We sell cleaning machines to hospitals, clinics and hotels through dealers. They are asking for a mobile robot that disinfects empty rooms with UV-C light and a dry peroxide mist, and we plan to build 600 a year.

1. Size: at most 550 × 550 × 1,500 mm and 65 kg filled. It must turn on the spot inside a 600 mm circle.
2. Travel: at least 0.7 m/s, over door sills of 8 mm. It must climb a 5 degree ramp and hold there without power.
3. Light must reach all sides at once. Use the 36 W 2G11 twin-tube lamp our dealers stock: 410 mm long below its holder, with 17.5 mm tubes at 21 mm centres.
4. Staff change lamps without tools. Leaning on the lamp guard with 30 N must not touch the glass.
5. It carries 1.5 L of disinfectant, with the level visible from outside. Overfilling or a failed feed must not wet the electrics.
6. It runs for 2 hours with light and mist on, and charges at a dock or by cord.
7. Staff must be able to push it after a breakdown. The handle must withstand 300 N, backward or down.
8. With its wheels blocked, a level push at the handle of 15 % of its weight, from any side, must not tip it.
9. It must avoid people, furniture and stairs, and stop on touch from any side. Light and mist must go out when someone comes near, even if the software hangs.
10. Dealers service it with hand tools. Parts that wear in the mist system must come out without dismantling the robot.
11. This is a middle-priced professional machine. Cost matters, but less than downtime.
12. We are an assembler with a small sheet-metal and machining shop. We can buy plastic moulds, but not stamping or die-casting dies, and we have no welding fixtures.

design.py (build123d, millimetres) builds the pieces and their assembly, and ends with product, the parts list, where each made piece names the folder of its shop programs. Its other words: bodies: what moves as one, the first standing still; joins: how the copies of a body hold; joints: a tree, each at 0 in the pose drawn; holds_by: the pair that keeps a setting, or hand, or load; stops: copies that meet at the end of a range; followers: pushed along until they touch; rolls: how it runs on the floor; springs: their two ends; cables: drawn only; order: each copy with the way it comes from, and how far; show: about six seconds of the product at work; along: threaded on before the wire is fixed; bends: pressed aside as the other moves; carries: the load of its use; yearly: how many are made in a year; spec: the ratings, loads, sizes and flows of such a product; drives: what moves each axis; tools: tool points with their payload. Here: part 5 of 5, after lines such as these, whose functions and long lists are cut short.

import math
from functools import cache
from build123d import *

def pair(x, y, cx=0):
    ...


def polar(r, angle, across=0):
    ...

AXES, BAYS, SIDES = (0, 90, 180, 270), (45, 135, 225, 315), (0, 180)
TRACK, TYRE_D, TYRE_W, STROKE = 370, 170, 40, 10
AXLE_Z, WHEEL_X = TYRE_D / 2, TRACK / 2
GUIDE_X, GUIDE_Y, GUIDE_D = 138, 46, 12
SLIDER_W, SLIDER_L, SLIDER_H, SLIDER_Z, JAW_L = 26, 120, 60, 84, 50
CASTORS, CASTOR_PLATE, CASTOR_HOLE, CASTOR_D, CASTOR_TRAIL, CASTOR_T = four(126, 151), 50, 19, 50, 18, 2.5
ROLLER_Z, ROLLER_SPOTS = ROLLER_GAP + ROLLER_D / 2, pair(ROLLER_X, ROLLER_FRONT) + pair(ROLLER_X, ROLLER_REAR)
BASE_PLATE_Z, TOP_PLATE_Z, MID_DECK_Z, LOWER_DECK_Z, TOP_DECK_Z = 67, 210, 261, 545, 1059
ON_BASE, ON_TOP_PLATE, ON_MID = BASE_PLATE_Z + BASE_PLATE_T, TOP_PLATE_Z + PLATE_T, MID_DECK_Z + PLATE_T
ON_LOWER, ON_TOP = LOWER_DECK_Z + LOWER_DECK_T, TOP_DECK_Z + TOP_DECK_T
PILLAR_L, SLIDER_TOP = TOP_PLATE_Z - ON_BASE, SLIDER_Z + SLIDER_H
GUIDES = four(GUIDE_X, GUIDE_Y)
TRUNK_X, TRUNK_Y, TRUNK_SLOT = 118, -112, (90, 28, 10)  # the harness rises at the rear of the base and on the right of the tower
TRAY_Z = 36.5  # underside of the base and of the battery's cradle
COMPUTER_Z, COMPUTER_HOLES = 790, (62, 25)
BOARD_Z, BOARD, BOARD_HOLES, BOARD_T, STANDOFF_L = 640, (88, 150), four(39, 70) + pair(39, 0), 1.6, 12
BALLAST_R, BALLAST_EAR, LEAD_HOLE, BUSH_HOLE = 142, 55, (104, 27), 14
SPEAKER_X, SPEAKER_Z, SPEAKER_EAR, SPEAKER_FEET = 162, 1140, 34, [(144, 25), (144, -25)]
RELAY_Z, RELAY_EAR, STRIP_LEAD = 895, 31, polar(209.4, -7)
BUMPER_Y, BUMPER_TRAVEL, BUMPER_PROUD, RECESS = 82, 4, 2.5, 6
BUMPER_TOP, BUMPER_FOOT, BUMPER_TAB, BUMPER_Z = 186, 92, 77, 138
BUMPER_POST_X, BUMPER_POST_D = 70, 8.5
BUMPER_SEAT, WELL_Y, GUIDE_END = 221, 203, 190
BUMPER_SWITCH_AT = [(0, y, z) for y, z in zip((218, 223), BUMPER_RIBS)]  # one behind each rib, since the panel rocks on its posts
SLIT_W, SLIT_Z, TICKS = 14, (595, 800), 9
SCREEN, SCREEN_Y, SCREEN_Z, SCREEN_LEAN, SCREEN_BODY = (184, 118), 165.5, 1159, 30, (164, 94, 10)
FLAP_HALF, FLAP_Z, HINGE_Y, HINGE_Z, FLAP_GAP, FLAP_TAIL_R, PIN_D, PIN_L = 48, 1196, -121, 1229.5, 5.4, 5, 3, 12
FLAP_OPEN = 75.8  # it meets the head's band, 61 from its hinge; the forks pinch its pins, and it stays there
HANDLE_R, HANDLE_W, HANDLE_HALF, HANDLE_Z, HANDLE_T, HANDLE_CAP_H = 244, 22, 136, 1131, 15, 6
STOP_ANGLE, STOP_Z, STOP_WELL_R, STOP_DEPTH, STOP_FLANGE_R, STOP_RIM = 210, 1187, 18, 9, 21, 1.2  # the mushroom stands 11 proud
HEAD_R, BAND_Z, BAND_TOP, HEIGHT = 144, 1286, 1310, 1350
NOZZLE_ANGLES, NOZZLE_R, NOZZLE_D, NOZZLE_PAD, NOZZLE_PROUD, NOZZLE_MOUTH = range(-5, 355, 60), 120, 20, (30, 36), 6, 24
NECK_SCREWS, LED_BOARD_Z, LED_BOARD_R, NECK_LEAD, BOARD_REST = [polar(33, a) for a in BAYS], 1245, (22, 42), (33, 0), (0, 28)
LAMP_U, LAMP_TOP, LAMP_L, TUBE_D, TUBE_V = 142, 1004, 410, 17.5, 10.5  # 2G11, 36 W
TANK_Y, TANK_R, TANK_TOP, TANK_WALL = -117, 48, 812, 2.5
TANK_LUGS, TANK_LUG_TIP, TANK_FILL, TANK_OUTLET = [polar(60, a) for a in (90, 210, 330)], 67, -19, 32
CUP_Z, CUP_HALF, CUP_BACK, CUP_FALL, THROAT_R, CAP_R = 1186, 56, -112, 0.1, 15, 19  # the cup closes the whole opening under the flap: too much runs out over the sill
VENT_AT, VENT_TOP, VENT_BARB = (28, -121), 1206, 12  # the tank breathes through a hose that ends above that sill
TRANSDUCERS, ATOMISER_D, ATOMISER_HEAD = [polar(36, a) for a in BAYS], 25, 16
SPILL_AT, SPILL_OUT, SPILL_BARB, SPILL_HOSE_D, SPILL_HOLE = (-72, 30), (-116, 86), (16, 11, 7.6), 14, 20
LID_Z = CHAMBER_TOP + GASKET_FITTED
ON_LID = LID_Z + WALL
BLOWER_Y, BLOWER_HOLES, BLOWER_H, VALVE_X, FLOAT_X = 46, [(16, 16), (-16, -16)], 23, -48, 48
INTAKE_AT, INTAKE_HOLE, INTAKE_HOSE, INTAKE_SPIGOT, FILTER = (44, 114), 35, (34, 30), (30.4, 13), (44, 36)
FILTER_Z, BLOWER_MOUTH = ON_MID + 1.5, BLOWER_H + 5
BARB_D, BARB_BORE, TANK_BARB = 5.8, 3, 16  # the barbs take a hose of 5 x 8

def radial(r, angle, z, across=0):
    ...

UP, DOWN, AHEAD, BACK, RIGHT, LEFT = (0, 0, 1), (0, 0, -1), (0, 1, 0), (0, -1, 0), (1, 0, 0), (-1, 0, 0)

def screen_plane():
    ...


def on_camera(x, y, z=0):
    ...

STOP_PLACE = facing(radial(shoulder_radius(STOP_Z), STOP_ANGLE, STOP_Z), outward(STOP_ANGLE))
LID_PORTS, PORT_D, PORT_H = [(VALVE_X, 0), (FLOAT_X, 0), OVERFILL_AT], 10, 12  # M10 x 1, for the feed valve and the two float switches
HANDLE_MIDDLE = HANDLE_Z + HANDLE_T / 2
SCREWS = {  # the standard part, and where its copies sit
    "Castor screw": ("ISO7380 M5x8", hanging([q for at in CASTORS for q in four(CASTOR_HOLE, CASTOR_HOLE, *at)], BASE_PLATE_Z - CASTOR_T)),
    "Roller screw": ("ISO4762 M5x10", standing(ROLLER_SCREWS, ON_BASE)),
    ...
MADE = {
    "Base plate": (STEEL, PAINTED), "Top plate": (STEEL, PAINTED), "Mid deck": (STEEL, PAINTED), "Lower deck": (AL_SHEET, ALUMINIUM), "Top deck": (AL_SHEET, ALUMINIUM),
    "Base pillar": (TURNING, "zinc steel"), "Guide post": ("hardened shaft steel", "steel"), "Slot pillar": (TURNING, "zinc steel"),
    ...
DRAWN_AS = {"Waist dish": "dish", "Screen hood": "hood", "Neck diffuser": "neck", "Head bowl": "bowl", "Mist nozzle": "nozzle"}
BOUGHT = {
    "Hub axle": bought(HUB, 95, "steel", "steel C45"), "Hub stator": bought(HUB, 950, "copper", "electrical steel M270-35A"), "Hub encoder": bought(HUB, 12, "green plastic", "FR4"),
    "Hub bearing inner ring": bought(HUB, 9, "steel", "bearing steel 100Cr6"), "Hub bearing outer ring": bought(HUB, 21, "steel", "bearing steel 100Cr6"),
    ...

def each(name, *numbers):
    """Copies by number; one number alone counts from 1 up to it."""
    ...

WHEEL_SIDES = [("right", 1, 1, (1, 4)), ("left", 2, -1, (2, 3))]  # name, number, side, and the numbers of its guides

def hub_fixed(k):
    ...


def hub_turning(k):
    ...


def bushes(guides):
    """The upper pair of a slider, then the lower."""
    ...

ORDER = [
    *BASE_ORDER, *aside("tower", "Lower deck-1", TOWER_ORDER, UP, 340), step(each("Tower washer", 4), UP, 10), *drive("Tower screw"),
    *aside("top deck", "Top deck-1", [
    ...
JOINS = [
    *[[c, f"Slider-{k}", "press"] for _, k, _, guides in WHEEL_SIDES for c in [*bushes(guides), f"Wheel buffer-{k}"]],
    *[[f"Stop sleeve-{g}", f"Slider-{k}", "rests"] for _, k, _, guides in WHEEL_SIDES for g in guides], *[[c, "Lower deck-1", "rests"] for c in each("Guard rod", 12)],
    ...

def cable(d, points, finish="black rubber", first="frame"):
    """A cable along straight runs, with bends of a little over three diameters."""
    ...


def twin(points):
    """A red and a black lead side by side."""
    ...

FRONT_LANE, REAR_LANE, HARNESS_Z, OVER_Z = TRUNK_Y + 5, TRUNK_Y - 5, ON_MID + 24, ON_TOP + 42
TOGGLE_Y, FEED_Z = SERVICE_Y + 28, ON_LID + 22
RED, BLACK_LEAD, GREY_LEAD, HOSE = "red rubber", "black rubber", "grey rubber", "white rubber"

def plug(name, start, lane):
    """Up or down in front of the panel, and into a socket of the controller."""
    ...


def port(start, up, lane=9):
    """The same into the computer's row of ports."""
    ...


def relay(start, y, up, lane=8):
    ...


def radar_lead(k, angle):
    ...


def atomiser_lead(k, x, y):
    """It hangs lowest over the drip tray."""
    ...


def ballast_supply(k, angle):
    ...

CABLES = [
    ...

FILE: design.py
    *twin([(FLOAT_X, 0, LID_Z + PORT_H + 2), (FLOAT_X, 0, LID_Z + 34), (70, -31, LID_Z + 34), *plug("level", LID_Z + 34, -3)]),
    *[lead for k, at in enumerate(TRANSDUCERS) for lead in atomiser_lead(k, *at)],
    cable(4, [*plug("relays", RELAY_Z - 60, 2)[:0:-1], *relay(RELAY_Z - 60, 20, 0, 2)], GREY_LEAD),
    cable(4, [*plug("computer", BOARD_Z, 9)[:0:-1], *port(COMPUTER_Z - 50, -14)], GREY_LEAD),
    *[cable(4, ballast_supply(k, a), RED) for k, a in enumerate(BAYS)],
    *[cable(3.5, [radial(u, a, z, v) for u, v, z in ((LAMP_U - 4, 12, LAMP_TOP + 22), (LAMP_U - 4, 12, 1044), (*LEAD_HOLE, 1044), (*LEAD_HOLE, 1076), (BALLAST_R - 24, LEAD_HOLE[1], 1076))], HOSE) for a in BAYS],
    cable(4, [(STOP_PLACE * Pos(0, 0, -STOP_DEPTH - 40)).position, radial(92, STOP_ANGLE, STOP_Z), (-20, -70, 1150), (70, -45, 1130), *plug("stop", OVER_Z + 12, 0)], "yellow rubber"),
    *[radar_lead(k, a) for k, a in enumerate(BAYS)],
    *twin([(*NECK_LEAD, LED_BOARD_Z), (*NECK_LEAD, 1135), *plug("neck", OVER_Z + 12, 0)]),
    cable(4, [screen_plane().from_local_coords((0, 0, z)) for z in (-SCREEN_BODY[2], -72)] + port(OVER_Z + 8, 38, 8)),
    cable(4, [on_camera(0, 0), on_camera(0, 0, -24), (30, 90, OVER_Z - 7), *port(OVER_Z - 7, 26)]),
    *twin([(SPEAKER_X - 24, 0, SPEAKER_Z), (TRUNK_X + 6, 0, SPEAKER_Z), *port(OVER_Z, 14, 6)]),
    *twin([(24 - SPEAKER_X, 0, SPEAKER_Z), (-115, 0, SPEAKER_Z), (0, 50, 1130), *port(OVER_Z + 16, 4, 3)]),
    # Silicone hoses. The feed hose comes down with the tower, and is pushed on the valve through the opening in the lower deck.
    cable(8, [(0, TANK_Y + TANK_OUTLET, ON_LOWER - TANK_BARB), (0, TANK_Y + TANK_OUTLET, FEED_Z), (VALVE_X, -50, FEED_Z), (VALVE_X, -21, FEED_Z)], HOSE),
    cable(8, [(*VENT_AT, TANK_TOP + VENT_BARB), (*VENT_AT, CUP_Z - VENT_BARB - 2)], HOSE),  # tank's vent
    cable(SPILL_HOSE_D, [(*SPILL_AT, ON_MID - SPILL_BARB[0]), (*SPILL_AT, 188), (*SPILL_OUT, 140), (*SPILL_OUT, TRAY_Z)], HOSE),  # drip tray to the floor
]

product = {
    "name": "UV-C and dry-mist disinfection robot",
    "yearly": 600,
    "pieces": {
        **{name: {"folder": DRAWN_AS.get(name, name.lower().replace(" ", "_")), "material": material, "finish": finish} for name, (material, finish) in MADE.items()},
        **BOUGHT,
        **{name: {"bought": size} for name, (size, _) in SCREWS.items()},
    },
    "bodies": {
        "frame": ["Base plate-1"],
        **{f"{name} slider": [f"Slider-{k}", f"Axle cap-{k}", f"Wheel buffer-{k}", *hub_fixed(k), *bushes(guides), *[c for part in ("Axle cap screw", "Stop sleeve") for c in each(part, *guides)]] for name, k, _, guides in WHEEL_SIDES},
        **{f"{name} wheel": hub_turning(k) for name, k, _, _ in WHEEL_SIDES},
        **{f"castor {part} {k}": [f"Castor {part}-{k}"] for k in range(1, 5) for part in ("fork", "wheel")},
        **{f"anti-tip roller {k}": [f"Anti-tip roller-{k}"] for k in range(1, 5)},
        "bumper": ["Bumper-1", *each("Bumper washer", 2), *each("Bumper screw", 2)],
        **{f"plunger {k}": [f"Bumper switch plunger-{k}"] for k in (1, 2)},
        "flap": ["Filler flap-1", *each("Flap pin", 2)],
    },
    "joins": JOINS,
    "joints": [
        *[{"name": f"{name} suspension", "type": "slide", "on": "frame", "moves": f"{name} slider", "at": [s * GUIDE_X, GUIDE_Y, SLIDER_Z + SLIDER_H / 2], "axis": UP, "range": [-STROKE, STROKE]} for name, _, s, _ in WHEEL_SIDES],
        *[{"name": f"{name} wheel", "type": "hinge", "on": f"{name} slider", "moves": f"{name} wheel", "at": [s * WHEEL_X, 0, AXLE_Z], "axis": LEFT} for name, _, s, _ in WHEEL_SIDES],
        *[{"name": f"castor swivel {k}", "type": "hinge", "on": "frame", "moves": f"castor fork {k}", "at": [x, y, 55], "axis": UP} for k, (x, y) in enumerate(CASTORS, 1)],
        *[{"name": f"castor wheel {k}", "type": "hinge", "on": f"castor fork {k}", "moves": f"castor wheel {k}", "at": [x, y + CASTOR_TRAIL, CASTOR_D / 2], "axis": LEFT} for k, (x, y) in enumerate(CASTORS, 1)],
        *[{"name": f"anti-tip roller {k}", "type": "hinge", "on": "frame", "moves": f"anti-tip roller {k}", "at": [x, y, ROLLER_Z], "axis": LEFT} for k, (x, y) in enumerate(ROLLER_SPOTS, 1)],
        {"name": "bumper", "type": "slide", "on": "frame", "moves": "bumper", "at": [BUMPER_POST_X, WELL_Y, BUMPER_Z], "axis": BACK, "range": [0, BUMPER_TRAVEL]},
        *[{"name": f"bumper switch {k}", "type": "slide", "on": "frame", "moves": f"plunger {k}", "at": list(at), "axis": BACK, "range": [0, BUMPER_TRAVEL + 2]} for k, at in enumerate(BUMPER_SWITCH_AT, 1)],
        {"name": "filler flap", "type": "hinge", "on": "frame", "moves": "flap", "at": [0, HINGE_Y, HINGE_Z], "axis": LEFT, "range": [0, FLAP_OPEN], "holds_by": ["Flap pin-1", "Shoulder-1"]},
    ],
    "stops": [
        *[{"joint": f"{name} suspension", "at": at, "between": between} for name, k, _, (g, _) in WHEEL_SIDES
          for at, between in ((-STROKE, [f"Slider-{k}", f"Stop washer-{g}"]), (STROKE, [f"Stop sleeve-{g}", "Top plate-1"]))],
        {"joint": "bumper", "at": 0, "between": ["Bumper washer-1", "Front shell-1"]}, {"joint": "bumper", "at": BUMPER_TRAVEL, "between": ["Bumper-1", "Front shell-1"]},
        *[{"joint": "filler flap", "at": at, "between": ["Filler flap-1", other]} for at, other in ((0, "Shoulder-1"), (FLAP_OPEN, "Head band-1"))],
    ],
    "bends": [[c, "Top plate-1"] for c in each("Wheel buffer", 2)],
    "followers": [{"joint": f"bumper switch {k}", "between": [f"Bumper switch plunger-{k}", "Bumper-1"], "toward": -1} for k in (1, 2)],
    "springs": [
        *[{"copy": f"Wheel spring-{g}", "from": [f"{name} slider", [*GUIDES[g - 1], SLIDER_TOP]], "to": ["frame", [*GUIDES[g - 1], TOP_PLATE_Z]]} for name, _, _, guides in WHEEL_SIDES for g in guides],
        *[{"copy": f"Bumper spring-{k}", "from": ["frame", [x, WELL_Y, z]], "to": ["bumper", [x, BUMPER_SEAT, z]]} for k, (x, z) in enumerate(pair(BUMPER_POST_X, BUMPER_Z), 1)],
    ],
    "drives": [{"joint": f"{name} wheel", "by": [f"Hub stator-{k}", f"Hub rotor-{k}"], "rated": 5, "peak": 12, "speed": 540, "brake": True} for name, k, _, _ in WHEEL_SIDES],
    "rolls": {"along": AHEAD, "wheels": [[f"{name} wheel", f"Tyre-{k}"] for name, k, _, _ in WHEEL_SIDES] + [[f"castor wheel {k}", f"Castor wheel-{k}"] for k in range(1, 5)]},
    "tools": [{"on": "Tank floor-1", "at": [0, TANK_Y, (ON_LOWER + SLIT_Z[1]) / 2], "payload_kg": 1.5}],
    "carries": [{"on": ["Tank floor-1"], "newtons": 15}],
    "cables": CABLES,
    "order": ORDER,
    "show": [
        {"move": {"filler flap": FLAP_OPEN}, "seconds": 0.7}, {"move": {"filler flap": 0}, "seconds": 0.5},
        {"move": {f"castor swivel {k}": 180 for k in range(1, 5)}, "seconds": 0.5}, {"light": True, "seconds": 0.5},
        {"move": {"roll": 900}, "seconds": 2.2},
        {"move": {"bumper": BUMPER_TRAVEL, "right suspension": 6, "left suspension": 6}, "seconds": 0.4}, {"move": {"bumper": 0, "right suspension": 0, "left suspension": 0}, "seconds": 0.4},
        {"move": {**{f"castor swivel {k}": 0 for k in range(1, 5)}, "roll": 400}, "seconds": 1.4},
    ],
    "spec": {
        "size": [500, 500, HEIGHT], "grams": 55000,
        "volts": 48, "watts": 260, "run_hours": 2,  # with lamps and mist on
        "flows": [{"of": "air", "bar": 0.002, "in": [*INTAKE_AT, MID_DECK_Z], "out": [0, BLOWER_Y, ON_LID + BLOWER_MOUTH + 6], "bore": 20},
                  {"of": "air", "bar": 0.002, "in": [0, BLOWER_Y + 12, LID_Z + 1], "out": [*polar(NOZZLE_R, NOZZLE_ANGLES[0]), 1325], "bore": 12}],
        "loads": [{"on": "Handle core-1", "newtons": 300, "way": way, "at": [0, HANDLE_W / 2 - HANDLE_R, HANDLE_MIDDLE]} for way in (BACK, DOWN)],
    },
}
